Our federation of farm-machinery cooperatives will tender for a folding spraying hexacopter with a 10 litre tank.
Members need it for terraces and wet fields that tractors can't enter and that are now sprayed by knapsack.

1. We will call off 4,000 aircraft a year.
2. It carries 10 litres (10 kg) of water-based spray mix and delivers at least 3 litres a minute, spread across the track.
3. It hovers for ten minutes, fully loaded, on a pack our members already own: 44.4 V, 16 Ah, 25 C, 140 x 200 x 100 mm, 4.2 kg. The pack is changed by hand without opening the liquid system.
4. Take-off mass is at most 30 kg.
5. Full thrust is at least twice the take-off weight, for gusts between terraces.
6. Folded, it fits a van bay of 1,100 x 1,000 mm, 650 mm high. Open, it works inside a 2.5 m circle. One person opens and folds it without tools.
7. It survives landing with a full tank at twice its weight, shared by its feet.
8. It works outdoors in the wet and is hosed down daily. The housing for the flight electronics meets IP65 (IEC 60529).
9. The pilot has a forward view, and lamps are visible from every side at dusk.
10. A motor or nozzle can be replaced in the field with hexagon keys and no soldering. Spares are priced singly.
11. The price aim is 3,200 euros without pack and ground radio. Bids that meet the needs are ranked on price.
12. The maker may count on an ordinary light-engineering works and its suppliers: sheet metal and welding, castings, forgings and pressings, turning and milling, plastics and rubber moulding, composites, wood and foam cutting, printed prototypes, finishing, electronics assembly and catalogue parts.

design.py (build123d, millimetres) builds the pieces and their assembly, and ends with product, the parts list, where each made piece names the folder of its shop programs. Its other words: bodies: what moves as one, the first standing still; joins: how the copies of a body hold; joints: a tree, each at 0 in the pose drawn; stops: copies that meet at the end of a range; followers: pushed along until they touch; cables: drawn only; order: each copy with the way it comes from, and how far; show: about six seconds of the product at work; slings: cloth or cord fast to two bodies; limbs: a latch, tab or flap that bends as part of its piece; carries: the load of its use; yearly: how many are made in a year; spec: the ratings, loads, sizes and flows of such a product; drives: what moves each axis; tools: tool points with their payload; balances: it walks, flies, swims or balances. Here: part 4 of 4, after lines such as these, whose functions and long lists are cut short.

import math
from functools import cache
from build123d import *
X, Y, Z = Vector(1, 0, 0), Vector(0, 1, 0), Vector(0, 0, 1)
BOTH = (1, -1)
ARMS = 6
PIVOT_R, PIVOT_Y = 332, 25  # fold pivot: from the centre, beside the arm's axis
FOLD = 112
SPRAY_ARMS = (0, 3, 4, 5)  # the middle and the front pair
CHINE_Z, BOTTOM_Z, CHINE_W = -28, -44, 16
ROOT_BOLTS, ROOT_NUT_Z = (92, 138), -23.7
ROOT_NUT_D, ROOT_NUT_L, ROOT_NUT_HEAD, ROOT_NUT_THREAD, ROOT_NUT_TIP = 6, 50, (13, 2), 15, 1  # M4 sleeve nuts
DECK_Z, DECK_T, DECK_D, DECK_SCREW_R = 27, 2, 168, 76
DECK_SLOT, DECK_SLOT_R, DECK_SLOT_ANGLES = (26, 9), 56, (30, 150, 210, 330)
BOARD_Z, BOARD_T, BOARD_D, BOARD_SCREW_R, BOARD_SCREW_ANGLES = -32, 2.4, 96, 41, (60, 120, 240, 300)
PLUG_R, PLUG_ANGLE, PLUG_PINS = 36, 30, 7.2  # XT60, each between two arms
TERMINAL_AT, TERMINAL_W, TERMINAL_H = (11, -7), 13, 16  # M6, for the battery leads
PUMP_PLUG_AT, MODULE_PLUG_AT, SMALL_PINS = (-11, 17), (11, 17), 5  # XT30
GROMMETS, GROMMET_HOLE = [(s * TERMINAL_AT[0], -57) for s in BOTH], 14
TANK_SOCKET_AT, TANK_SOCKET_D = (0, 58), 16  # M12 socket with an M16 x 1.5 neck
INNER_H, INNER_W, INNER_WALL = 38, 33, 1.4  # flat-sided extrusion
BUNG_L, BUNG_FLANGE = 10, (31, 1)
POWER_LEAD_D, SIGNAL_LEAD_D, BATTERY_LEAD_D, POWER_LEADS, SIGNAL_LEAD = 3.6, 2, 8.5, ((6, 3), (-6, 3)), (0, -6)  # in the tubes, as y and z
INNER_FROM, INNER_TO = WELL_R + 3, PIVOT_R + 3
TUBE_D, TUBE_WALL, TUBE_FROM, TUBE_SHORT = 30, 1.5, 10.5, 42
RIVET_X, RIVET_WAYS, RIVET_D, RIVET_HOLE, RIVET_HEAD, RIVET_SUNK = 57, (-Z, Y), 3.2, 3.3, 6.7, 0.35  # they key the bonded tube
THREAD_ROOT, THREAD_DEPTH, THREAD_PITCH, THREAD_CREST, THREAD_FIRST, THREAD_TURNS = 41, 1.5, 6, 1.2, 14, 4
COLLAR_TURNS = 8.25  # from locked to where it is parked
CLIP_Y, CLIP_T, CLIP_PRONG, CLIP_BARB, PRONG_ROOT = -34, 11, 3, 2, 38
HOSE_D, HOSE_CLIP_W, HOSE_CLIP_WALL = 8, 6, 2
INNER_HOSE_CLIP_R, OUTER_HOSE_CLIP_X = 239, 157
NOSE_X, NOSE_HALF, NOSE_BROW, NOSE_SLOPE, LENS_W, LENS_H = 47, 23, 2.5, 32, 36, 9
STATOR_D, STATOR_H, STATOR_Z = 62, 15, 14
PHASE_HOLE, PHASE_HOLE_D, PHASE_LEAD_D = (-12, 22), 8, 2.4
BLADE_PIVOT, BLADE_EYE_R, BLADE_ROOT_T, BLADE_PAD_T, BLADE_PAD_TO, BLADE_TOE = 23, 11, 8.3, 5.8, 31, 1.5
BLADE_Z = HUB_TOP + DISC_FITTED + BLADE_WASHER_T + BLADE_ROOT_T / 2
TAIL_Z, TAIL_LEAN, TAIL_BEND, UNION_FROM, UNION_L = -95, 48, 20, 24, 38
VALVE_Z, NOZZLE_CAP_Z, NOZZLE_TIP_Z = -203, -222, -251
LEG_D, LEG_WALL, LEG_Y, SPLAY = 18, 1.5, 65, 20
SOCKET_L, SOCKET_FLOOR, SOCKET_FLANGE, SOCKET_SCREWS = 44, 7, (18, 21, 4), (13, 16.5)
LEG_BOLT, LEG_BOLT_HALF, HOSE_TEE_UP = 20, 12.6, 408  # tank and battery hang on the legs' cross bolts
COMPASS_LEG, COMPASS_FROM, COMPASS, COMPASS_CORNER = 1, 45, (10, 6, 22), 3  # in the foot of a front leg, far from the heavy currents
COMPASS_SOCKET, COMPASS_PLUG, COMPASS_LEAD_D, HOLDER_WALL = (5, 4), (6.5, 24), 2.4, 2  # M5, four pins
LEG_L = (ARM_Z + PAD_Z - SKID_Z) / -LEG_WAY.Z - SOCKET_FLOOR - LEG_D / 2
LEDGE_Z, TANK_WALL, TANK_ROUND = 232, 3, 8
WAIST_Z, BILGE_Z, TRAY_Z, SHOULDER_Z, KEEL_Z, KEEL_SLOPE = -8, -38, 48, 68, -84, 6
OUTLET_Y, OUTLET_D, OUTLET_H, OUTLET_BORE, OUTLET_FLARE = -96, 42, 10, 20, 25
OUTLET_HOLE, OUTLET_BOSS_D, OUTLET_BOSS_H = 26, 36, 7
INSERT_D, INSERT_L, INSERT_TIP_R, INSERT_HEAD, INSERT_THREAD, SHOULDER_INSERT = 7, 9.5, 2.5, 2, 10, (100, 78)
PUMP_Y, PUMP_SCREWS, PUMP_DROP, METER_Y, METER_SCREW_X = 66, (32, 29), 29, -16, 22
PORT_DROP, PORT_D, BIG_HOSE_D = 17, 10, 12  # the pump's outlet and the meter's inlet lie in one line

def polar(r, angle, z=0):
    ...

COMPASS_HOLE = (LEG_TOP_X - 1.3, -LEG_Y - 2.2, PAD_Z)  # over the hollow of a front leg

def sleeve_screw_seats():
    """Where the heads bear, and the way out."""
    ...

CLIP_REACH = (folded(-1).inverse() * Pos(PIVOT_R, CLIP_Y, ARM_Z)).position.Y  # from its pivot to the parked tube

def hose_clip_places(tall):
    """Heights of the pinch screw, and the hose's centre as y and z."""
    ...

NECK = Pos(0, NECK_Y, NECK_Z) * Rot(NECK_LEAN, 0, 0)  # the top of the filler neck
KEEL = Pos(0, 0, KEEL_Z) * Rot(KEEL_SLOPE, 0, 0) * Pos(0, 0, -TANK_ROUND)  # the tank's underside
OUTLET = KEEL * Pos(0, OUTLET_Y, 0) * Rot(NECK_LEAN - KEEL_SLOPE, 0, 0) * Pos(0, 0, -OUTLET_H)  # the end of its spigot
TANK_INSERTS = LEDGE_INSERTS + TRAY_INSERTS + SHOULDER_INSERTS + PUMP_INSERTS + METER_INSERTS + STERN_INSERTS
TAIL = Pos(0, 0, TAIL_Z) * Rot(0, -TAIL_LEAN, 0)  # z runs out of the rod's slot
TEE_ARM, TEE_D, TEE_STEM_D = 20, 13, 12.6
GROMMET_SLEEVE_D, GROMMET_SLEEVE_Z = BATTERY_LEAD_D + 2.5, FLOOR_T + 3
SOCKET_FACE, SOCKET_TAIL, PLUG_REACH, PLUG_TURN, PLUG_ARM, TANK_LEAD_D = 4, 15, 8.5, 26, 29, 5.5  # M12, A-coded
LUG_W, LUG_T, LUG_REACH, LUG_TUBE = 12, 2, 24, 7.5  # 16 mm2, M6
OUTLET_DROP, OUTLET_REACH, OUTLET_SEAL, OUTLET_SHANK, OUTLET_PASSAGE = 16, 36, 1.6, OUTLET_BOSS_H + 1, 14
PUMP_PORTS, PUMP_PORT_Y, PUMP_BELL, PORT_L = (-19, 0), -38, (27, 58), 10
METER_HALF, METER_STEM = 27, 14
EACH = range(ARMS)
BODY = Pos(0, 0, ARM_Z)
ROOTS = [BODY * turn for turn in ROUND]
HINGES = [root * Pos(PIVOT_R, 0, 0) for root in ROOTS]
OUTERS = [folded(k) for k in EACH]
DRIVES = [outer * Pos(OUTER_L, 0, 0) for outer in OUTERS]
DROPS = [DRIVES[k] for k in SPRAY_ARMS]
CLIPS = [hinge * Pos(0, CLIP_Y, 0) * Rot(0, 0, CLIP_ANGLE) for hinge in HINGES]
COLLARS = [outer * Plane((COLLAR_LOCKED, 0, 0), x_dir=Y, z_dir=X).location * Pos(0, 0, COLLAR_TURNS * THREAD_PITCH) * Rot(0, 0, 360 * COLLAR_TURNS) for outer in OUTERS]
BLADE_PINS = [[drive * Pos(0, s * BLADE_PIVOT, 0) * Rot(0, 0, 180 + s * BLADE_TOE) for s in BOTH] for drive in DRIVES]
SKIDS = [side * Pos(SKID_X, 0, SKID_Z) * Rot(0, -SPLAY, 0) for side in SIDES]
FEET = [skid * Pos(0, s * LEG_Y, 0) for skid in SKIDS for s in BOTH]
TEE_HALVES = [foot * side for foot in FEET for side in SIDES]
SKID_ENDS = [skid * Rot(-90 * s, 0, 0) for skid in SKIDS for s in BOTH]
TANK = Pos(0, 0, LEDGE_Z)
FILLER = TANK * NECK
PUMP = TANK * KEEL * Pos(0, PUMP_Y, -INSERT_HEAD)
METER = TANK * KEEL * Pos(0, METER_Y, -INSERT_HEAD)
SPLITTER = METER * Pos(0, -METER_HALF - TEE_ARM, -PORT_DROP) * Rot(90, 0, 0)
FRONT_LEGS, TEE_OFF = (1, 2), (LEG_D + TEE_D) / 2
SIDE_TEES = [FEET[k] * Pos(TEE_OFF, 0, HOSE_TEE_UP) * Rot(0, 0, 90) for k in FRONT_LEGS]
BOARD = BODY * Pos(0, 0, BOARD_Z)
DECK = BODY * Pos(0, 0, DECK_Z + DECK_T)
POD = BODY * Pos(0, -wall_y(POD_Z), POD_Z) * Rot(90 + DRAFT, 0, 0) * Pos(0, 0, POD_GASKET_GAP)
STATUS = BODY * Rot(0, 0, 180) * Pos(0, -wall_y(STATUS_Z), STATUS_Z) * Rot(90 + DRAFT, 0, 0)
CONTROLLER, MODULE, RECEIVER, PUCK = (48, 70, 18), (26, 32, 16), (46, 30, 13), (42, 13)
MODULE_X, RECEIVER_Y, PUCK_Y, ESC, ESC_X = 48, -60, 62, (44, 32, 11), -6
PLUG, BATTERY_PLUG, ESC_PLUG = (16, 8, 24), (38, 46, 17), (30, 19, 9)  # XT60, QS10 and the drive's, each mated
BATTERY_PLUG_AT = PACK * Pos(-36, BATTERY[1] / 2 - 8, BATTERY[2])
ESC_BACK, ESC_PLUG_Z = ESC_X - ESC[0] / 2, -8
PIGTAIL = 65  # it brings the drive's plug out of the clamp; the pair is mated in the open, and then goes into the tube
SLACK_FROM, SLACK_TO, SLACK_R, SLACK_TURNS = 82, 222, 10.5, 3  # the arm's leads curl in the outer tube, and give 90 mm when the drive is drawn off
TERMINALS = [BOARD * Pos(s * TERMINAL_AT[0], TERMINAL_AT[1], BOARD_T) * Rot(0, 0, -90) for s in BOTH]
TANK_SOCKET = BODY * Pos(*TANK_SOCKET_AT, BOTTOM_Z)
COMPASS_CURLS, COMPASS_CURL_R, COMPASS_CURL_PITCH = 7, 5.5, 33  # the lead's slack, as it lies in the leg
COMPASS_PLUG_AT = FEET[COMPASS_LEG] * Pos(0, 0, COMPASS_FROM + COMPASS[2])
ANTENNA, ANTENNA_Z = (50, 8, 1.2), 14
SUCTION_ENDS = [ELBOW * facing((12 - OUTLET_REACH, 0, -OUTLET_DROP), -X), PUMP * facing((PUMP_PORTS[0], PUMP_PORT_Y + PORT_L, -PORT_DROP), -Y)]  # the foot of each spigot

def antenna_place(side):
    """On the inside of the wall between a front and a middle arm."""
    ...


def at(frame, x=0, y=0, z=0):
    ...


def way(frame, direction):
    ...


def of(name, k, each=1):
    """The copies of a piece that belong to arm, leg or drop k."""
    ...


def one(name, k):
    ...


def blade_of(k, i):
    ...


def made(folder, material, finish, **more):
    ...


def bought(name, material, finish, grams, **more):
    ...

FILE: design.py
def thread(male, d, pitch, start, end):
    return {"male": male, "d": d, "pitch": pitch, "from": list(start), "to": list(end)}


def stainless(name):
    return {"bought": name, "material": "stainless steel 304", "finish": "stainless steel"}


def plastics_screw(d, length):
    return bought(f"socket head thread-forming screw for plastics {d} x {length}", "stainless steel 304", "stainless steel", round(0.005 * d * d * (length + 3 * d), 1), threads=[thread(True, d, -0.4 * d, (0, 0, 0), (0, 0, -length))])


BLACK, NYLON, RUBBER, CARBON, DARK = "#2a2a2c plastic", "PA6-GF30", "black rubber", "#2b2c2e plastic", "#333336 paint"
MOTOR_NAME = "frameless brushless outrunner motor kit 6215, 180 KV, 12S, sensorless, 2200 W"
PUMP_NAME = "brushless motor 48 V 60 W with driver and diaphragm pump head, 5 l/min, 3.5 bar"
POD_NAME = "FPV camera pod with two LED lamps, 12 V 6 W"
UNION_NAME = "push-in straight union, 8 mm tube, 10 bar"
ESC_NAME = "potted FOC speed controller (ESC) 12S, 80 A peak, sensorless, IP67, with lamp output and a sealed plug pair on a pigtail for power and throttle"
TANK_SOCKET_NAME = "sealed panel socket M12 A-coded, 5 pins, 60 V 4 A, IP67"
NOZZLE_NAME = "spray nozzle with anti-drip valve, filter, quarter-turn cap with hexagon seat and 110 degree fan tip"

# Screws in metal are set with medium thread lock.
PIECES = {
    "Centre body": made("centre_body", NYLON, BLACK),
    "Socket cap": made("socket_cap", NYLON, BLACK),
    "Canopy": made("canopy", "ASA", "#0a64f0 plastic"),
    "Canopy gasket": made("canopy_gasket", "foam", RUBBER),  # closed-cell EPDM, 3 thick and squeezed to 2
    "Deck": made("deck", "phenolic laminate", CARBON),
    "Distribution board": made("distribution_board", "FR4", "green"),
    "Inner tube": made("inner_tube", "aluminium 6061-T6", "#38393c aluminium"),
    "Cable bung": made("cable_bung", "rubber EPDM", RUBBER),
    "Root seal": made("root_seal", "rubber EPDM", RUBBER),
    "Root ring": made("root_ring", NYLON, BLACK),
    "Inner hose clip": made("inner_hose_clip", "PA6", BLACK),
    "Outer hose clip": made("outer_hose_clip", "PA6", BLACK),
    "Inner hinge": made("inner_hinge", NYLON, BLACK),
    "Outer hinge": made("outer_hinge", NYLON, BLACK),
    "Lock collar": made("lock_collar", NYLON, BLACK),
    "Parking clip": made("parking_clip", NYLON, BLACK),
    "Motor mount": made("motor_mount", "aluminium A380", DARK),
    "Controller cover": made("controller_cover", "aluminium A380", DARK),
    "Motor bell": made("motor_bell", "aluminium 6061-T6", "#38393c aluminium"),
    "Rotor shaft": made("rotor_shaft", "stainless steel 303", "stainless steel"),
    "Spring cup": made("spring_cup", "stainless steel 303", "stainless steel"),
    "Propeller hub": made("propeller_hub", "aluminium 7075-T6", "#38393c aluminium"),
    "Hub plate": made("hub_plate", "aluminium 7075-T6", "#38393c aluminium"),
    "Propeller blade CW": made("blade_cw", NYLON, CARBON),
    "Propeller blade CCW": made("blade_ccw", NYLON, CARBON),
    "Rod mount": made("rod_mount", "rubber EPDM", "#333336 rubber"),
    "Drop rod": made("drop_rod", "aluminium 6061-T6", "#38393c aluminium"),
    "Leg socket": made("leg_socket", NYLON, BLACK),
    "Tank bracket": made("tank_bracket", NYLON, BLACK),
    "Tee half": made("tee_half", NYLON, BLACK),
    "Compass holder": made("compass_holder", "PA6", BLACK),
    "Skid tube": made("skid_tube", "aluminium 6061-T6", "#38393c aluminium"),
    "Foam sleeve": made("foam_sleeve", "foam", "#1e1e20 rubber"),
    "Skid plug": made("skid_plug", "rubber EPDM", "#1e1e20 rubber"),
    "Tank": made("tank", "HDPE", "#f4f4f2 plastic"),
    "Filler cap": made("filler_cap", "PP", BLACK),
    "Cap seal": made("cap_seal", "rubber EPDM", RUBBER),
    "Filler neck": made("filler_neck", "HDPE", BLACK),
    "Tether": made("tether", "rubber EPDM", RUBBER),
    "Battery plate": made("battery_plate", "aluminium 5052-H32", "#2a2a2c aluminium"),
    "Outer tube": bought("carbon fibre tube 30 x 27, 3K twill, cut to length and drilled", "carbon fibre", CARBON, 66),
    "Leg": bought("carbon fibre tube 18 x 15, cut to length, cross-drilled and notched", "carbon fibre", "#38393c plastic", 54),
    "Motor stator": bought(MOTOR_NAME, "copper", "copper", 205),
    "Magnet ring": bought(MOTOR_NAME, "steel", DARK, 88),
    **{name: {"bought": "BEARING 6900"} for name in ("Bearing outer ring", "Bearing inner ring")},  # 2RS C3: a lip seal on each side, and play for the tight seat
    "Preload spring": bought("crest-to-crest wave spring 10.6 x 13.6 x 0.2, three turns, free height 5, 22 N at 2.5", "stainless spring steel 301", "stainless steel", 0.3, flexible=True),
    "Shaft circlip": bought("shaft circlip DIN 471 10 x 1, groove 9.6 x 1.1", "stainless spring steel 301", "stainless steel", 0.4),
    "Speed controller": bought(ESC_NAME, "epoxy", "black plastic", 45),
    "Controller plug": bought(ESC_NAME, "PA6", "black plastic", 14),
    "Phase grommet": bought("rubber grommet 8 x 5.2 for a 2.5 mm panel", "silicone", RUBBER, 0.3),
    "Navigation lamp": bought("potted LED navigation lamp 5 V 1 W, IP67", "PC", "#6a6a6c plastic", 5),
    "Blade screw": {"bought": "ISO7380 M5x22", "material": "alloy steel 42CrMo4", "finish": "blackened steel"},  # class 10.9, zinc flake coated
    "Blade sleeve": bought("hardened and ground spacer sleeve 5.2 x 8 f7 x 13", "stainless steel 420", "stainless steel", 2.9),
    "Hub post": bought("aluminium round spacer M3 x 10, plain, outside 6, anodised", "aluminium", "#38393c aluminium", 0.55),
    "Disc spring": bought("disc spring DIN 2093 C, 16 x 8.2 x 0.4, 154 N", "stainless spring steel 301", "stainless steel", 0.47, flexible=True),  # 115 N as fitted
    "Spring seat": bought("shim ring 8.2 x 16 x 0.5", "stainless spring steel 301", "stainless steel", 0.6),
    "Blade washer": bought("nylon washer 8.2 x 16 x 0.5", "PA6", "white plastic", 0.1),
    "Hinge bush": bought("flanged knurled press-in bush 5 x 8 x 6.8", "brass", "brass", 2.2),
    "Tube rivet": bought("blind rivet 3.2 x 8, countersunk, stainless A4 with A4 mandrel, grip 3.5 to 5", "stainless steel 316", "stainless steel", 0.7, set=True),  # set wet, in the tube's adhesive
    "Clocking screw": stainless("ISO7380 M4x8"),
    "Canopy insert": {"bought": "INSERT M3x4"},
    "Canopy screw": stainless("ISO7380 M3x8"),
    "Sleeve screw": stainless("ISO7380 M3x8"),
    "Sealing washer": bought("bonded sealing washer 3.1 x 6 x 1", "stainless steel 304", "stainless steel", 0.15),  # its rubber lip is not drawn
    "Root washer": bought("large washer ISO 7093 M4", "stainless steel 304", "stainless steel", 0.77),
    "Pump washer": stainless("ISO7089 M4"),
    "Bolt seal": {"bought": "ORING 6x1.5", "material": "rubber EPDM", "finish": RUBBER},
    "Tether washer": bought("large washer ISO 7093 M3", "stainless steel 304", "stainless steel", 0.35),
    "Leg bolt": stainless("ISO4762 M3x30"),
    "Leg nut": stainless("ISO10511 M3"),
    "Rod sleeve": bought("flanged spacer sleeve 3.1 x 5 x 4", "stainless steel 304", "stainless steel", 0.5),
    **{name: bought("cable tie 3.6 x 140, weatherproof", "PA6", BLACK, 0.5, flexible=True) for name in ("Lead tie", "Hose tie")},
    "Root bolt": stainless("ISO4762 M4x12"),
    "Hinge bolt": stainless("ISO4762 M5x65"),
    "Clip bolt": stainless("ISO4762 M4x65"),
    "Root nut": bought("blind sleeve nut M4 x 50, barrel 6, flat head 13, hexagon socket 3", "stainless steel 304", "stainless steel", 11.6, threads=[thread(False, 4, 0.7, (0, 0, ROOT_NUT_L), (0, 0, ROOT_NUT_L - ROOT_NUT_THREAD))]),
    "Clip nut": stainless("ISO10511 M4"),
    "Hinge nut": stainless("ISO7040 M5"),
    "Pod nut": stainless("ISO10511 M3"),
    "Pod screw": stainless("ISO4762 M3x12"),
    "Clamp screw": stainless("ISO4762 M3x12"),
    "Cover screw": stainless("ISO4762 M3x22"),
    "Hub screw": stainless("ISO4762 M3x25"),
    "Rod screw": stainless("ISO4762 M3x10"),
    "Tank screw": stainless("ISO4762 M4x12"),
    "Pump screw": stainless("ISO4762 M4x10"),
    "Plate screw": stainless("ISO7380 M4x14"),
    "Plate spacer": bought("aluminium round spacer M4 x 5, plain, outside 8, anodised", "aluminium", "#38393c aluminium", 0.48),
    "Terminal screw": stainless("ISO4762 M6x12"),
    "Board screw": plastics_screw(3, 10),
    "Deck screw": plastics_screw(3, 8),
    **{name: plastics_screw(3, 12) for name in ("Socket pinch screw", "Bracket pinch screw", "Tee screw", "Inner clip screw", "Outer clip screw", "Nozzle screw", "Tether screw")},
    "Socket screw": plastics_screw(4, 14),
    "Tank insert": bought("blind knurled heat-set insert M4", "stainless steel 304", "stainless steel", 2.6, threads=[thread(False, 4, 0.7, (0, 0, INSERT_HEAD), (0, 0, INSERT_HEAD - INSERT_THREAD))]),
    "Grommet": bought("rubber sleeve grommet 14 x 8.5 for a 3 mm panel", "rubber EPDM", RUBBER, 1.5),
    "Compass grommet": bought("slit rubber grommet 7 x 2.4 for a 3 mm panel", "rubber EPDM", RUBBER, 0.3),  # laid round the lead once its plug is through the floor; the slit is not drawn
    "Breather": bought("push-in pressure equalising vent with ePTFE membrane, 10 mm hole, IP67", "silicone", RUBBER, 1),
    "Tank socket": bought(TANK_SOCKET_NAME, "brass", "nickel", 20, threads=[thread(True, TANK_SOCKET_D, 1.5, (0, 0, 0), (0, 0, SOCKET_TAIL)), thread(False, 12, 1, (0, 0, -SOCKET_FACE), (0, 0, PLUG_REACH + 0.5 - SOCKET_FACE))]),
    "Socket nut": bought("panel nut M16 x 1.5", "brass", "nickel", 2.8, threads=[thread(False, TANK_SOCKET_D, 1.5, (0, 0, 0), (0, 0, 3))]),
    "Tank plug": bought("angled cable plug M12 A-coded, 5 pins, 60 V 4 A, IP67", "PA6", BLACK, 22, threads=[thread(True, 12, 1, (0, 0, -SOCKET_FACE), (0, 0, PLUG_REACH - SOCKET_FACE))]),  # its ring is drawn with it
    "Battery terminal": bought("high-current board terminal M6, 25 pins, 250 A lasting", "brass", "tin", 20, threads=[thread(False, 6, 1, (0, 0, TERMINAL_H), (0, 0, 3))]),
    "Cable lug": bought("bare ring terminal 16 mm2, M6", "copper", "tin", 4.9),
    "Drive plug": bought("XT60 plug and board socket, 60 A", "PA6", "yellow plastic", 7),
    "Battery plug": bought("QS10 anti-spark plug pair, 180 A lasting, 400 A peak", "PA6", BLACK, 70),
    "Flight controller": bought("agricultural flight controller 5 V 3 W, three IMUs, two barometers", "aluminium", "#404044 aluminium", 90),
    "Power module": bought("power module, 12S in, 5 V 5 A and 12 V 2 A out, with fuse and voltage sensing", "aluminium", "#404044 aluminium", 35),
    "Receiver": bought("radio control receiver and video transmitter 2.4 GHz, two antenna sockets, 5 V 2 W", "ABS", "black plastic", 25),
    "Antenna": bought("self-adhesive dipole antenna 2.4 GHz with coaxial lead", "FR4", "black plastic", 2),
    "Satellite receiver": bought("GNSS puck 5 V 0.5 W", "ABS", "white plastic", 28),
    "Compass": bought("potted three-axis compass module 5 V 0.1 W, 10 x 6 x 22, with M5 socket", "epoxy", "black plastic", 3, threads=[thread(True, COMPASS_SOCKET[0], 0.5, (0, 0, COMPASS_FROM + COMPASS[2]), (0, 0, COMPASS_FROM + COMPASS[2] + COMPASS_SOCKET[1]))]),
    "Compass plug": bought("moulded cable plug M5, 4 pins, keyed, 60 V 1 A, IP67", "PA6", BLACK, 2, threads=[thread(False, COMPASS_SOCKET[0], 0.5, (0, 0, 0), (0, 0, COMPASS_SOCKET[1] + 1))]),  # its ring is drawn with it
    "Camera pod": bought(POD_NAME, "ABS", "#38393a plastic", 85),
    "Pod gasket": bought("closed-cell foam gasket 52 x 32 x 1.5, sold with the camera", "foam", RUBBER, 0.4),
    "Headlamp": bought(POD_NAME, "PC", "#b9b45a plastic", 1),
    "Camera lens": bought(POD_NAME, "glass", "#101018 plastic", 1),
    "Status lamp": bought("LED status lamp 5 V 1 W", "PC", "#e6e6e6 plastic", 8),
    "Nozzle body": bought(NOZZLE_NAME, "acetal (POM)", BLACK, 20),
    "Anti-drip valve": bought(NOZZLE_NAME, "acetal (POM)", BLACK, 10),
    "Nozzle cap": bought(NOZZLE_NAME, "PP", "#22d030 plastic", 6),
    "Fan tip": bought(NOZZLE_NAME, "acetal (POM)", "#22d030 plastic", 1.5),
    "Hose tail": bought("polyurethane hose 8 x 5, cut to length", "TPU", "clear", 5, tube=HOSE_D, flexible=True),
    "Hose ferrule": bought("crimp ferrule for 8 mm hose", "stainless steel 304", "stainless steel", 0.9),
    "Delivery hose": bought("polyurethane hose 12 x 9, cut to length", "TPU", "clear", 2.2, tube=BIG_HOSE_D, flexible=True),
    "Suction hose": bought("polyurethane hose 12 x 9, cut to length", "TPU", "clear", 11, tube=BIG_HOSE_D, flexible=True),
    "Hose clamp": bought("stepless ear clamp for 12 mm hose", "stainless steel 304", "stainless steel", 1.2),  # its ear is not drawn
    "Hose union": bought(UNION_NAME, "PBT", BLACK, 7),
    "Release collar": bought(UNION_NAME, "acetal (POM)", "#1428d8 plastic", 0.4),
    "Hose tee": bought("push-in tee, 8 mm tube, 10 bar", "PBT", BLACK, 11),
    "Vent valve": bought("snap-in tank vent valve", "acetal (POM)", BLACK, 2),
    "Outlet boss": bought("spin-weld tank fitting M20 x 1.5", "HDPE", "#f4f4f2 plastic", 5, threads=[thread(False, OUTLET_BORE, 1.5, (0, 0, -OUTLET_BOSS_H), (0, 0, TANK_WALL))]),
    "Strainer": bought("push-in thimble strainer, 50 mesh", "PP", BLACK, 3),
    "Outlet seal": bought("flat seal 20 x 34 x 2", "rubber EPDM", RUBBER, 1.6),
    "Tank outlet": bought("screw-in swivel elbow M20 x 1.5 for 12 mm hose", "PP", BLACK, 14, threads=[thread(True, OUTLET_BORE, 1.5, (0, 0, 0), (0, 0, OUTLET_SHANK))]),
    "Pump": bought(PUMP_NAME, "PA6", BLACK, 310),
    "Pump rotor": bought(PUMP_NAME, "steel", DARK, 80),
    "Flow meter": bought("turbine flow meter 5 V, 0.3 to 6 l/min", "acetal (POM)", BLACK, 40),
    "Battery": bought("lithium polymer battery 12S 44.4 V 16 Ah, 25 C, in a hard case with protection board and thermistor", "lithium polymer", "#202022 plastic", 4200),
    "Battery pad": bought("self-adhesive non-slip rubber strip 8 x 180 x 3", "silicone", RUBBER, 5),
    "Battery strap": bought("hook-and-loop battery strap 25 mm", "fabric", "black fabric", 14, flexible=True),
    "End strap": bought("hook-and-loop battery strap 25 mm, long", "fabric", "black fabric", 14, flexible=True),
}

BODIES, JOINS, JOINTS, STOPS, MOTORS = {"frame": []}, [], [], [], []
OPEN = {f"fold {k + 1}": -FOLD for k in EACH}
AJAR = -40  # a folded motor stands where the next arm opens, so its own arm is opened this far first
CLIP_STOWED, BLADE_OPEN, BLADE_SWING = -142, 90 + BLADE_TOE, 196
for k in EACH:
    n, before = k + 1, f"fold {(k - 1) % ARMS + 1}"
    drop = SPRAY_ARMS.index(k) if k in SPRAY_ARMS else None
    BODIES[f"arm {n}"] = [c for name, each in (("Outer hinge", 1), ("Outer tube", 1), ("Outer hose clip", 1), ("Outer clip screw", 1), ("Motor mount", 1), ("Controller cover", 1), ("Clamp screw", 4), ("Cover screw", 2),
                                               ("Tube rivet", 2), ("Clocking screw", 1), ("Speed controller", 1), ("Controller plug", 1), ("Phase grommet", 1), ("Navigation lamp", 1), ("Motor stator", 1), ("Bearing outer ring", 2)) for c in of(name, k, each)]
    BODIES[f"rotor {n}"] = [c for name, each in (("Magnet ring", 1), ("Motor bell", 1), ("Rotor shaft", 1), ("Bearing inner ring", 2), ("Preload spring", 1), ("Spring cup", 1), ("Shaft circlip", 1), ("Propeller hub", 1), ("Hub plate", 1),
                                                 ("Hub post", 4), ("Hub screw", 4), ("Blade sleeve", 2), ("Blade screw", 2), ("Disc spring", 2), ("Spring seat", 2), ("Blade washer", 2)) for c in of(name, k, each)]
    BODIES[f"collar {n}"], BODIES[f"clip {n}"] = of("Lock collar", k), of("Parking clip", k)
    JOINS += [[one(a, k), one(b, k), how] for a, b, how in (
        ("Inner hose clip", "Inner tube", "clamp"), ("Outer tube", "Outer hinge", "glue"), ("Outer hose clip", "Outer tube", "clamp"), ("Motor mount", "Outer tube", "clamp"), ("Controller cover", "Outer tube", "clamp"),
        ("Motor stator", "Motor mount", "glue"), ("Speed controller", "Controller cover", "glue"), ("Navigation lamp", "Controller cover", "glue"), ("Magnet ring", "Motor bell", "glue"), ("Rotor shaft", "Motor bell", "press"),
        ("Shaft circlip", "Rotor shaft", "snap"), ("Phase grommet", "Motor mount", "snap"), ("Root ring", "Root seal", "press"))]
    JOINS += [[c, one(host, k), "press"] for name, host in (("Hinge bush", "Inner hinge"), ("Bearing outer ring", "Motor mount")) for c in of(name, k, 2)]  # the inner rings slide on the shaft, so that the spring preloads both bearings
    JOINS += [[c, one(host, k), "stake"] for c in of("Tube rivet", k, 2) for host in ("Outer hinge", "Outer tube")] + [[one("Root seal", k), "Centre body-1", "snap"]]
    JOINS += [[one("Canopy insert", k), one("Socket cap", k), "press"], [one("Drive plug", k), "Distribution board-1", "solder"], [one("Cable bung", k), one("Inner tube", k), "press"]]  # the insert is set hot, and of the plug only the socket is soldered
    if drop is not None:
        BODIES[f"arm {n}"] += [c for name, each in (("Rod mount", 1), ("Rod sleeve", 2), ("Rod screw", 2), ("Drop rod", 1), ("Nozzle body", 1), ("Nozzle screw", 1), ("Anti-drip valve", 1), ("Nozzle cap", 1), ("Fan tip", 1), ("Hose tail", 1), ("Hose ferrule", 1), ("Hose union", 1),
                                                    ("Release collar", 2)) for c in of(name, drop, each)]
        JOINS += [[one(a, drop), one(b, drop), how] for a, b, how in (("Drop rod", "Rod mount", "glue"), ("Nozzle body", "Drop rod", "clamp"), ("Hose tail", "Nozzle body", "press"), ("Hose ferrule", "Hose tail", "crimp"), ("Hose union", "Hose tail", "press"))]
        JOINS += [[c, one("Hose union", drop), "press"] for c in of("Release collar", drop, 2)]  # the collars slide captive in the union, and its collets grip the hoses
    JOINTS += [
        {"name": f"fold {n}", "type": "hinge", "on": "frame", "moves": f"arm {n}", "at": at(HINGES[k], y=PIVOT_Y), "axis": [0, 0, 1], "range": [-FOLD, 0], "after": {before: AJAR}, "holds_by": [one("Inner hinge", k), one("Outer hinge", k)]},
        {"name": f"collar {n}", "type": "screw", "on": f"arm {n}", "moves": f"collar {n}", "at": at(COLLARS[k]), "axis": way(OUTERS[k], X), "pitch": THREAD_PITCH, "range": [-360 * COLLAR_TURNS, 0], "comes_out": True,
         "after": {before: AJAR, f"fold {n}": -FOLD}},  # it comes off its thread only, and stays on the tube, where it slides freely for 25 mm
        {"name": f"clip {n}", "type": "hinge", "on": "frame", "moves": f"clip {n}", "at": at(CLIPS[k]), "axis": [0, 0, 1], "range": [CLIP_STOWED, 0], "after": {before: AJAR}, "holds_by": [one("Inner hinge", k), one("Parking clip", k)]},
        {"name": f"rotor {n}", "type": "hinge", "on": f"arm {n}", "moves": f"rotor {n}", "at": at(DRIVES[k], z=STATOR_Z), "axis": [0, 0, 1], "after": OPEN}]
    STOPS += [{"joint": f"fold {n}", "at": -FOLD, "between": [one("Outer hinge", k), one("Inner hinge", k)]}, {"joint": f"fold {n}", "at": 0, "between": [one("Outer tube", k), one("Parking clip", k + 1)]}]
    STOPS += [{"joint": f"clip {n}", "at": 0, "between": [one("Parking clip", k), one("Inner hinge", k)]}]
    MOTORS += [{"joint": f"rotor {n}", "by": [one("Motor stator", k), one("Magnet ring", k)], "rated": 1.5, "peak": 3.3, "speed": 4900 * 6, "brake": False}]
    for i, s in enumerate(BOTH):
        name = f"blade {n}{'ab'[i]}"
        BODIES[name] = [blade_of(k, i)]
        JOINTS += [{"name": name, "type": "hinge", "on": f"rotor {n}", "moves": name, "at": at(BLADE_PINS[k][i], z=BLADE_Z), "axis": [0, 0, -s], "range": [0, BLADE_SWING], "after": OPEN, "holds_by": [of("Spring seat", k, 2)[i], blade_of(k, i)]}]
BODIES["pump rotor"] = ["Pump rotor-1"]
JOINTS += [{"name": "pump", "type": "hinge", "on": "frame", "moves": "pump rotor", "at": at(PUMP, x=PUMP_BELL[0], z=-PUMP_DROP), "axis": [1, 0, 0]}]

MOTORS += [{"joint": "pump", "by": ["Pump-1", "Pump rotor-1"], "rated": 0.15, "peak": 0.3, "speed": 3500 * 6, "brake": False}]
BODIES["cap"] = ["Filler cap-1", "Cap seal-1", "Vent valve-1"]
JOINTS += [{"name": "filler cap", "type": "screw", "on": "frame", "moves": "cap", "at": at(FILLER), "axis": way(FILLER, Z), "pitch": THREAD_PITCH, "range": [0, 1080], "comes_out": True}]
for k in range(4):
    JOINS += [[one("Leg socket", k), one("Leg", k), "clamp"], [one("Tank bracket", k), one("Leg", k), "clamp"], [one("Foam sleeve", k), one("Skid tube", k // 2), "press"], [one("Skid plug", k), one("Skid tube", k // 2), "press"]]
    JOINS += [[half, tube_name, "clamp"] for half in of("Tee half", k, 2) for tube_name in (one("Leg", k), one("Skid tube", k // 2))]
JOINS += [[c, "Tank-1", "press"] for c in of("Tank insert", 0, len(TANK_INSERTS))] + [[c, "Centre body-1", "snap"] for c in (*of("Grommet", 0, 2), "Compass grommet-1", "Breather-1")]
JOINS += [[c, "Distribution board-1", "solder"] for c in of("Battery terminal", 0, 2)] + [[c, "Centre body-1", "glue"] for c in of("Antenna", 0, 2)] + [["Compass-1", "Compass holder-1", "glue"]]
JOINS += [["Delivery hose-1", c, "press"] for c in ("Pump-1", "Flow meter-1")] + [[c, "Delivery hose-1", "crimp"] for c in of("Hose clamp", 0, 2)] + [["Outlet boss-1", "Tank-1", "weld"], ["Strainer-1", "Tank outlet-1", "press"]]
JOINS += [["Suction hose-1", c, "press"] for c in ("Tank outlet-1", "Pump-1")] + [[c, "Suction hose-1", "crimp"] for c in of("Hose clamp", 1, 2)]
JOINS += [[f"{name}-1", "Deck-1", "glue"] for name in ("Flight controller", "Power module", "Receiver", "Satellite receiver")]  # on adhesive foam pads
JOINS += [["Status lamp-1", "Centre body-1", "glue"], ["Filler neck-1", "Tank-1", "weld"], ["Cap seal-1", "Filler cap-1", "snap"], ["Vent valve-1", "Filler cap-1", "snap"]]
JOINS += [["Battery plug-1", "Battery-1", "rests"]]  # its four stiff leads hold it there
JOINS += [["Hose tee-1", "Flow meter-1", "press"]]  # the tee's collet grips the stem
JOINS += [[pad, "Battery plate-1", "glue"] for pad in of("Battery pad", 0, 2)]
JOINS += [[one("Hose tie", i), held, "tie"] for i, k in enumerate(FRONT_LEGS) for held in (one("Leg", k), one("Hose tee", i + 1))]
JOINS += [[strap, held, "tie"] for strap in of("Battery strap", 0, 2) for held in ("Battery-1", "Battery plate-1")] + [["End strap-1", "Battery-1", "tie"]]
JOINS += [[one("Lead tie", i), one("Grommet", i), "tie"] for i in range(2)]


def put(names, frame=BODY, side=Z, travel=80, **more):
    return {"put": [names] if isinstance(names, str) else names, "from": way(frame, side), "travel": travel, **more}


def group(name, first, steps, frame, side, travel=80):
    return [{"group": name, "steps": [{"put": [first] if isinstance(first, str) else first}, *steps]}, put(f"@{name}", frame, side, travel)]


ORDER = [{"put": ["Centre body-1"]}, put(["Compass grommet-1", "Breather-1", "Tank socket-1"], side=-Z, travel=20), put("Socket nut-1"), put("Tank plug-1", side=-Z, travel=15)]
ORDER += group("board", "Distribution board-1", [put(of("Drive plug", 0, ARMS) + of("Battery terminal", 0, 2), travel=10)], BODY, Z)
ORDER += [put(of("Board screw", 0, 4)), put(of("Grommet", 0, 2), side=-Z, travel=20), put(of("Cable lug", 0, 2)), put(of("Terminal screw", 0, 2)), {"put": of("Lead tie", 0, 2), "in_place": "tied"}]
for k in EACH:
    ORDER += [put(one(name, k), ROOTS[k], X, travel) for name, travel in (("Inner tube", 130), ("Root seal", 190), ("Root ring", 180), ("Inner hose clip", 110), ("Cable bung", 20))] + [put(one("Inner clip screw", k), ROOTS[k], -Y, 15)]
    ORDER += [put(one("Socket cap", k)), put(one("Canopy insert", k)), *(put(of(name, k, 2), side=-Z) for name in ("Bolt seal", "Root nut")), put(of("Root washer", k, 2)), put(of("Root bolt", k, 2)), put(one("Inner hinge", k), ROOTS[k], X)]
    ORDER += [put([c for c, (_, out) in zip(of("Sleeve screw", k, 8), sleeve_screw_seats()) if out == side], ROOTS[k], side, 15) for side in (Z, -Z, Y, -Y)]
    ORDER += [put(c, side=Z * s, travel=15) for c, s in zip(of("Hinge bush", k, 2), BOTH)]
for k in range(4):
    ORDER += [put(one("Leg socket", k), side=-Z, travel=30), put(of("Socket screw", k, 4), side=-Z, travel=60), put(one("Leg", k), FEET[k], -Z, 50), put(of("Socket pinch screw", k, 2), FEET[k], -Y, 20)]
    ORDER += [put(one("Leg bolt", k), FEET[k], -Y, 35), put(one("Leg nut", k), FEET[k], Y, 10)]
    ORDER += [put(one("Tank bracket", k), FEET[k], -Z, 270)]
# The compass's lead hangs from the body, and the leg is slid over it. It reaches 40 mm out of the leg's foot, where it is plugged in; the skid tube then traps the holder.
ORDER += group("compass", "Compass holder-1", [put("Compass-1", FEET[COMPASS_LEG], -Y, 15), put("Compass plug-1", FEET[COMPASS_LEG], Z, 10)], FEET[COMPASS_LEG], -Z, 90)
ORDER += [put(one("Skid tube", k), SKIDS[k], -Z, 30) for k in range(2)]
ORDER += [put(f"Tee half-{i + 1}", half, X, 30) for i, half in enumerate(TEE_HALVES)] + [put(of("Tee screw", i, 2), half, X, 20) for i, half in enumerate(TEE_HALVES)]
ORDER += [put(one(name, k), SKID_ENDS[k], Z, travel) for k in range(4) for name, travel in (("Foam sleeve", 190), ("Skid plug", 30))]
for k in EACH:
    ORDER += group(f"outer arm {k + 1}", one("Outer hinge", k), [put(one("Outer tube", k), OUTERS[k], X), *(put(c, OUTERS[k], out, 15) for c, out in zip(of("Tube rivet", k, 2), RIVET_WAYS)),
                                                               put(one("Lock collar", k), OUTERS[k], X, 280), put(one("Outer hose clip", k), OUTERS[k], X, 190),
                                                               put(one("Outer clip screw", k), OUTERS[k], Y, 15), put(one("Parking clip", k + 1), OUTERS[k], X, 70)], OUTERS[k], -Y, 90)
    ORDER += [put(one("Hinge bolt", k)), put(one("Hinge nut", k), side=-Z, travel=20), put(one("Clip bolt", k + 1)), put(one("Clip nut", k + 1), side=-Z, travel=20)]
for k in EACH:  # each drive is built and tested on the bench, its pigtail is plugged to the leads that hang out of the tube, and it is slid on
    lower, upper = zip(of("Bearing outer ring", k, 2), of("Bearing inner ring", k, 2))
    bell = group(f"bell {k + 1}", one("Motor bell", k), [put(one("Rotor shaft", k), travel=50), put([one("Magnet ring", k), one("Preload spring", k)], side=-Z, travel=40), put(one("Spring cup", k), side=-Z, travel=40)], BODY, Z, 50)
    cover = group(f"cover {k + 1}", one("Controller cover", k), [put([one(name, k) for name in ("Speed controller", "Controller plug", "Navigation lamp")], travel=25)], BODY, -Z, 40)
    ORDER += group(f"drive {k + 1}", one("Motor mount", k), [put([*lower, one("Phase grommet", k)], side=-Z, travel=25), put(list(upper), travel=20), put(one("Motor stator", k), travel=30), *bell,
                                                           put(one("Shaft circlip", k), side=-Z, travel=20), *cover, put(of("Cover screw", k, 2), side=-Z, travel=30)], OUTERS[k], X, 90)
    ORDER += [put(one("Clocking screw", k), side=-Z, travel=15), put(of("Clamp screw", k, 4), travel=40)]
for j, drop in enumerate(DROPS):  # the hose is crimped on the nozzle in the open, and then fed up the rod and out of its slot
    nozzle = [one(name, j) for name in ("Nozzle body", "Anti-drip valve", "Nozzle cap", "Fan tip")]
    hose = group(f"hose {j + 1}", one("Hose tail", j), [put(one("Hose ferrule", j), side=-Z, travel=15)], BODY, Z, 20)
    ORDER += [put(one("Rod mount", j), side=-Z, travel=20), put(of("Rod sleeve", j, 2), side=-Z, travel=70), put(of("Rod screw", j, 2), side=-Z, travel=70)]
    ORDER += group(f"drop {j + 1}", nozzle, [*hose, put(one("Drop rod", j), travel=130), put(one("Nozzle screw", j), drop, -Y, 15)], BODY, -Z, 60)
    ORDER += [put([one("Hose union", j), *of("Release collar", j, 2)], drop * TAIL, Z, 20)]
delivery = group("delivery", "Delivery hose-1", [put(c, KEEL, Y * -s, 15) for c, s in zip(of("Hose clamp", 0, 2), BOTH)], KEEL, Y, 15)
ORDER += group("tank", "Tank-1", [
    *(put(c, place, Z, 20) for c, place in zip(of("Tank insert", 0, len(TANK_INSERTS)), TANK_INSERTS)), put("Filler neck-1", NECK, Z, 20), put("Outlet boss-1", OUTLET, -Z, 20), put("Outlet seal-1", OUTLET, -Z, 20),
    *group("outlet", "Tank outlet-1", [put("Strainer-1", OUTLET, Z, 15)], OUTLET, -Z, 50),
    *group("pump", "Flow meter-1", [put("Hose tee-1", KEEL, -Y, 16), *delivery, put(["Pump-1", "Pump rotor-1"], KEEL, Y, 15)], KEEL, -Z, 30),
    put(of("Pump washer", 0, 6), KEEL, -Z, 60), put(of("Pump screw", 0, 6), KEEL, -Z, 60), {"put": ["Suction hose-1"], "in_place": "threaded"}, {"put": of("Hose clamp", 1, 2), "along": "Suction hose-1"},
    put(of("Plate spacer", 0, 4), travel=30), *group("plate", "Battery plate-1", [put(of("Battery pad", 0, 2), travel=30), {"put": of("Battery strap", 0, 2), "in_place": "threaded"}], BODY, Z, 40),
    put(of("Plate screw", 0, 4), travel=30), put("Battery-1", side=Y, travel=280), {"put": ["End strap-1"], "in_place": "threaded"}, put("Battery plug-1", travel=20),
    {"group": "cap", "steps": [{"put": ["Filler cap-1"]}, put("Cap seal-1", NECK, -Z, 30)]}, put("@cap", NECK, Z, 24, lead=THREAD_PITCH, at=at(FILLER)),
    put("Tether-1", NECK, Z, 50), put("Vent valve-1", NECK, Z, 20), put("Tether washer-1", NECK, -Y, 10), put("Tether screw-1", NECK, -Y, 20)], BODY, -Z, 420)
ORDER += [put(of("Tank screw", 0, 8), travel=20), *(put(of("Bracket pinch screw", k, 2), FEET[k], -Y, 20) for k in range(4))]  # the tank sets the brackets' height before they are pinched
ORDER += [*(put(one("Hose tee", i + 1), FEET[k], X, 30) for i, k in enumerate(FRONT_LEGS)), {"put": of("Hose tie", 0, 2), "in_place": "tied"}, *(put(c, antenna_place(s), Z, 3) for c, s in zip(of("Antenna", 0, 2), BOTH))]
ORDER += [put("Pod gasket-1", POD, Z, 30), put(["Camera pod-1", "Headlamp-1", "Headlamp-2", "Camera lens-1"], POD, Z, 30), put(of("Sealing washer", ARMS // 2, 2), POD, Z, 50), put(of("Pod screw", 0, 2), POD, Z, 50), put(of("Pod nut", 0, 2), POD, -Z, 12), put("Status lamp-1", STATUS, Z, 20)]
ORDER += [put("Deck-1"), put(of("Deck screw", 0, ARMS)), put([f"{name}-1" for name in ("Flight controller", "Power module", "Receiver", "Satellite receiver")]), put("Canopy gasket-1"), put("Canopy-1"), put(of("Sealing washer", 0, ARMS)), put(of("Canopy screw", 0, ARMS))]
ORDER += [put(of(name, 0, each * ARMS), travel=30) for name, each in (("Propeller hub", 1), ("Hub post", 4), ("Blade sleeve", 2), ("Disc spring", 2), ("Spring seat", 2))]
for k in EACH:  # the blade whose trailing edge lies under the other goes on first
    ORDER += [put(blade_of(k, i), travel=40) for i in ((1, 0) if k % 2 else (0, 1))]
ORDER += [put(of(name, 0, each * ARMS), travel=40) for name, each in (("Blade washer", 2), ("Hub plate", 1), ("Hub screw", 4), ("Blade screw", 2))]


def via(frame, point, heading, body="frame"):
    return [body, at(frame, *point), way(frame, Vector(heading).normalized())]


def lead(d, finish, *through):
    return {"d": d, "finish": finish, "through": list(through)}


def deck_slot(angle, along, heading):
    """Just above and just below the deck, in the order that a lead meets them."""
    frame = DECK * Rot(0, 0, angle)
    return [via(frame, (DECK_SLOT_R, along, z), heading) for z in (0, -DECK_T)[::round(-heading.Z)]]


def through_arm(k, root, place):
    """From the well, past the root bolts, through the bung, round the open hinge and in loose turns to the drive's plug; root and place are y and z."""
    arm, start, quarters = f"arm {k + 1}", math.degrees(math.atan2(place[1], place[0])) + 45, 4 * SLACK_TURNS
    step = (SLACK_TO - SLACK_FROM) / (quarters - 1)
    turns = [via(OUTERS[k] * Rot(start + 90 * i, 0, 0), (SLACK_FROM + step * i, SLACK_R, 0), (step, 0, SLACK_R * math.pi / 2), arm) for i in range(quarters)]
    return [via(ROOTS[k], (INNER_FROM, *root), X), via(ROOTS[k], (ROOT_BOLTS[-1] + 10, *root), X), via(ROOTS[k], (INNER_TO - BUNG_L, *place), X), via(HINGES[k], (4, *place), X),
            *(via(OUTERS[k], (x, *place), X, arm) for x in (TUBE_FROM + 1, RIVET_X)), *turns]


# Rails and leads
# 44.4 V, 75 A in hover, 150 A in a climb and 270 A for seconds: battery, QS10 anti-spark plug (pulling it cuts all drives), two 6 AWG leads, lugs on the distribution board's terminals.
#   Each rotor: an XT60 on the board, two 12 AWG leads (12 A in hover, 45 A peak) to the sealed plug on its speed controller's pigtail, three phase leads with a loop of slack to the stator.
#   Pump, 1.5 A: a 5 A fuse, an XT30, the M12 socket in the floor and a five-core lead to its driver. Power module, 1 A: a 5 A fuse, an XT30 and a two-core lead.
# 5 V, 5 A from the power module: flight controller, and through it receiver, satellite receiver, compass, status lamp and flow meter. Each speed controller feeds its own lamp.
# 12 V, 2 A from the power module: camera and headlamps.
# Signals: a throttle pair from the flight controller to each speed controller and to the pump; pulses from the flow meter; video from the camera to the receiver; a coaxial lead from there to each antenna.
# The motors run sensorless and have no brake; the radio disarms them.
RED, CLEAR = "#6e1414 rubber", "clear"
PLUG_BACK, PLUG_MIDDLE = ESC_BACK - PIGTAIL - ESC_PLUG[0], ESC_PLUG_Z + ESC_PLUG[2] / 2
THROTTLE_SLOTS = ((330, 8), (30, 8), (150, -8), (210, -8), (210, 8), (330, -8))  # for each arm: the slot's angle, and the place along it
CABLES = []
for k in EACH:
    arm, (angle, along) = f"arm {k + 1}", THROTTLE_SLOTS[k]
    for s, colour, place in zip(BOTH, (RED, RUBBER), POWER_LEADS):
        pin = polar(PLUG_R + s * PLUG_PINS / 2, PLUG_ANGLE, BOARD_Z + BOARD_T + PLUG[2])
        CABLES += [lead(POWER_LEAD_D, colour, via(ROOTS[k], pin, Z), via(ROOTS[k], pin + polar(13, -35 + 5 * s, 13), polar(1, -35 + 5 * s)), *through_arm(k, place, place), via(DRIVES[k], (PLUG_BACK, place[0], PLUG_MIDDLE), X, arm))]
    slot = (Rot(0, 0, angle) * Pos(DECK_SLOT_R, along)).position
    out = X * math.copysign(1, slot.X)
    CABLES += [lead(SIGNAL_LEAD_D, RUBBER, via(DECK, (out.X * CONTROLLER[0] / 2, slot.Y * 0.9, 10), out), *deck_slot(angle, along, -Z), *through_arm(k, (6 if k in (2, 4, 5) else -6, -4), SIGNAL_LEAD), via(DRIVES[k], (PLUG_BACK, 0, PLUG_MIDDLE), X, arm))]
    for i in range(3):
        hole, z = Vector(PHASE_HOLE) + polar(1.4, 120 * i), -3 - 2.6 * i
        CABLES += [lead(PHASE_LEAD_D, RUBBER, *(via(DRIVES[k], hole + Z * up, -Z, arm) for up in (STATOR_Z - 2.5, 6)), via(DRIVES[k], (1, 25, z), X, arm), via(DRIVES[k], (11, ESC[1] / 2, z), -Y, arm))]
    CABLES += [lead(1.6, RUBBER, *(via(DRIVES[k], (x, 0, -3), X, arm) for x in (ESC_X + ESC[0] / 2, NOSE_X - 11)))]

for colour, terminal, (x, y) in zip((RED, RUBBER), TERMINALS, GROMMETS):
    half, high, loop = BATTERY_PLUG[1] / 2, BATTERY_PLUG[2] / 2, 28
    CABLES += [lead(BATTERY_LEAD_D, colour, via(BATTERY_PLUG_AT, (x, 8, high - 2 * loop), Y), via(BATTERY_PLUG_AT, (x, half + loop, high - loop), Z), via(BATTERY_PLUG_AT, (x, half, high), -Y))]
    CABLES += [lead(BATTERY_LEAD_D, colour, via(BATTERY_PLUG_AT, (x, -half, high), -Y), via(BODY, (x, y + loop + 2, BOTTOM_Z - loop - 2), -Y), via(BODY, (x, y, BOTTOM_Z - 2), Z), via(BODY, (x, y, BOTTOM_Z + GROMMET_SLEEVE_Z + 2), Z),
                    via(terminal, (LUG_REACH, 0, TERMINAL_H + LUG_TUBE / 2), -X))]

side, end = CONTROLLER[0] / 2, CONTROLLER[1] / 2
leg, compass_hole = FEET[COMPASS_LEG], BODY * Pos(COMPASS_HOLE)
curls = COMPASS_PLUG_AT * Pos(0, 0, COMPASS_PLUG[1] + COMPASS_CURL_PITCH / 2)
compass_slack = [via(curls * Rot(0, 0, 90 * i), (COMPASS_CURL_R, 0, COMPASS_CURL_PITCH * i / 4), (0, 2 * math.pi * COMPASS_CURL_R, COMPASS_CURL_PITCH)) for i in range(4 * COMPASS_CURLS + 1)]
compass_slack += [via(curls, (0, 3, (COMPASS_CURLS + 0.5) * COMPASS_CURL_PITCH), Z)]
CABLES += [  # the tank's lead runs round the tank and up a rear leg, so that the battery slides out aft
    lead(TANK_LEAD_D, RUBBER, via(PUMP, (14, 24, -PUMP_DROP), Y), via(TANK, (70, 152, -68), (1, 0.3, 0.6)), via(TANK, (142, 148, WAIST_Z), Z), *(via(FEET[0], (0, LEG_D / 2 + 4, up), Z) for up in (335, 375)),
         via(TANK_SOCKET, (PLUG_ARM, 0, PLUG_REACH - SOCKET_FACE - PLUG_TURN), -X)),
    lead(2, RUBBER, via(METER, (16, 0, -22), X), via(METER, (30, 22, -27), Y), via(PUMP, (18, -24, -PUMP_DROP), Y)),
    lead(3.6, RUBBER, via(TANK_SOCKET, (0, -3, SOCKET_TAIL), Z), via(BODY, (0, 55, -12), Z), via(BODY, (-5.5, 36, 7), (-0.3, -1, 0)), via(BODY, (*PUMP_PLUG_AT, -12), -Z), via(BOARD, (*PUMP_PLUG_AT, BOARD_T), -Z)),
    *(lead(2, RUBBER, via(TANK_SOCKET, (s * 3, 2, SOCKET_TAIL), Z), *deck_slot(90 - 60 * s, 11 * s, Z), via(DECK, (s * side, end - 2, 14), X * -s)) for s in BOTH),
    lead(COMPASS_LEAD_D, RUBBER, via(COMPASS_PLUG_AT, (0, 0, COMPASS_PLUG[1]), Z), *compass_slack, via(leg, (3, 0, LEG_L + LEG_D / 2 + SOCKET_FLOOR - LEG_BOLT), Z), via(compass_hole, (0, 0, -2), Z), via(compass_hole, (0, 0, 30), Z),
         via(DECK, (74, -56, 8), (-1, 0.3, 0.1)), via(DECK, (32, -47, 5), -X), via(DECK, (19, -end, 5), Y)),
    *(lead(1.4, RUBBER, via(DECK, (s * RECEIVER[0] / 2, RECEIVER_Y - 8, 4), X * s), via(DECK, (s * 80, -80, 3), (s, -0.3, -0.1)), via(antenna_place(s), (0, 0, ANTENNA[2]), -Z)) for s in BOTH),
    lead(3.6, RUBBER, via(BOARD, (*MODULE_PLUG_AT, BOARD_T), Z), via(BODY, (*MODULE_PLUG_AT, -12), Z), via(BODY, (36, 26, 10), (1, 0.3, 0.2)), *deck_slot(30, 2, Z), via(DECK, (MODULE_X, MODULE[1] / 2, 12), -Y)),
    lead(2.4, RUBBER, *(via(DECK, (x, 0, 8), -X) for x in (MODULE_X - MODULE[0] / 2, side))),
    lead(2.4, RUBBER, *(via(DECK, (0, y, 7), Y) for y in (RECEIVER_Y + RECEIVER[1] / 2, -end))),
    lead(2.4, RUBBER, *(via(DECK, (0, y, 7), -Y) for y in (PUCK_Y - PUCK[0] / 2, end))),
    lead(2.4, RUBBER, via(POD, (-1.5, 0, 0), -Z), via(POD, (-1.5, 0, -10), -Z), via(DECK, (0, RECEIVER_Y - RECEIVER[1] / 2 - 15, 6), Y), via(DECK, (0, RECEIVER_Y - RECEIVER[1] / 2, 6), Y)),
    lead(2.4, RUBBER, via(POD, (1.5, 0, 0), -Z), via(POD, (1.5, 0, -10), -Z), via(DECK, (22, -95, 6), (0.6, 1, 0.2)), via(DECK, (MODULE_X + 8, -40, 11), Y), via(DECK, (MODULE_X + 8, -MODULE[1] / 2, 11), Y)),
    lead(2.4, RUBBER, via(STATUS, (0, 0, -9), -Z), via(DECK, (-14, 100, 5), (-0.4, -1, 0.2)), via(DECK, (-26, PUCK_Y + 5, 8), -Y), via(DECK, (-20, end, 8), -Y))]

# Hoses: 8 mm from the splitter to the four unions
for s, tee, arms in zip(BOTH, SIDE_TEES, ((5, 0), (4, 3))):
    CABLES += [lead(HOSE_D, CLEAR, via(SPLITTER, (s * 6, 0, 0), X * s), via(SPLITTER, (s * 45, 0, 0), X * s), via(TANK, (s * 160, -128, WAIST_Z - 6), (s * 0.1, 0, 1)), via(tee, (0, 0, -45), Z), via(tee, (0, 0, -4), Z))]
    for k, heading in zip(arms, (-s, s)):
        arm, (inner_y, inner_z), (outer_y, outer_z) = f"arm {k + 1}", hose_clip_places(INNER_H)[1], hose_clip_places(TUBE_D)[1]
        CABLES += [lead(HOSE_D, CLEAR, via(tee, (heading * 6, 0, 0), X * heading), via(tee, (heading * TEE_ARM, 0, 0), X * heading), via(ROOTS[k], (INNER_HOSE_CLIP_R - 8, inner_y, inner_z), X),
                        via(ROOTS[k], (INNER_HOSE_CLIP_R + 8, inner_y, inner_z), X), via(HINGES[k], (-12, 2, -34), X), via(OUTERS[k], (14, 2, -34), X, arm), via(OUTERS[k], (OUTER_HOSE_CLIP_X - 8, -outer_y, outer_z), X, arm),
                        via(OUTERS[k], (OUTER_HOSE_CLIP_X + 8, -outer_y, outer_z), X, arm), via(DRIVES[k], (-95, 0, -33), X, arm), *(via(DRIVES[k] * TAIL, (0, 0, UNION_FROM + UNION_L + z), -Z, arm) for z in (2, -15)))]

product = {
    "name": "Folding 10 litre agricultural spraying hexacopter drone",
    "yearly": 4000,
    "pieces": PIECES,
    "bodies": BODIES,
    "joins": JOINS,
    "joints": JOINTS,
    "stops": STOPS,
    "limbs": [{"name": f"prong {k + 1}", "of": one("Parking clip", k), "box": [[PRONG_ROOT + 1, -CLIP_T, 12.6], [CLIP_REACH + 25, CLIP_T, 26]], "at": at(CLIPS[k], PRONG_ROOT + 1, 0, 16.5), "axis": way(CLIPS[k], -Y), "range": [0, 4.2]} for k in EACH],
    "followers": [{"joint": f"prong {k + 1}", "between": [f"prong {k + 1}", one("Outer tube", k - 1)], "toward": -1} for k in EACH],
    "slings": [["Tether-1", "frame", "cap"]],  # the cap turns freely under the strap's eye
    "drives": MOTORS,
    "tools": [{"on": "Tank-1", "at": at(TANK, y=-15, z=-15), "payload_kg": 10}],
    "carries": [{"on": ["Tank-1"], "newtons": 100}],
    "balances": True,
    "cables": CABLES,
    "order": ORDER,
    "show": [
        {"move": OPEN, "seconds": 1.5},
        {"move": {**{f"collar {k + 1}": -360 * COLLAR_TURNS for k in EACH}, **{f"clip {k + 1}": CLIP_STOWED for k in EACH}}, "seconds": 1},
        {"move": {f"blade {k + 1}{i}": BLADE_OPEN for k in EACH for i in "ab"}, "seconds": 1},
        {"light": True, "move": {**{f"rotor {k + 1}": 1440 if k % 2 else -1440 for k in EACH}, "pump": 1440}, "seconds": 3, "steady": True}],
    "spec": {"grams": 17500, "volts": 44.4, "watts": 3240, "run_hours": 0.17, "ip": 65, "rpm": 3200, "use": "outdoor, wet",  # the mass is an estimate, dry with the battery: 27.5 kg at take-off less 10 of liquid
             "flows": [{"of": "water", "bar": 0.03, "in": at(TANK, z=-40), "out": at(SUCTION_ENDS[1], z=PORT_L / 2), "bore": 6},
                       {"of": "water", "bar": 3.5, "in": at(PUMP, 0, PUMP_PORT_Y + PORT_L, -PORT_DROP), "out": at(METER, 0, -METER_HALF, -PORT_DROP), "bore": 5},
                       *({"of": "water", "bar": 3.5, "in": at(drop * TAIL, z=UNION_FROM + UNION_L / 2), "out": at(drop, z=NOZZLE_TIP_Z + 3), "bore": 1} for drop in DROPS)]},
}
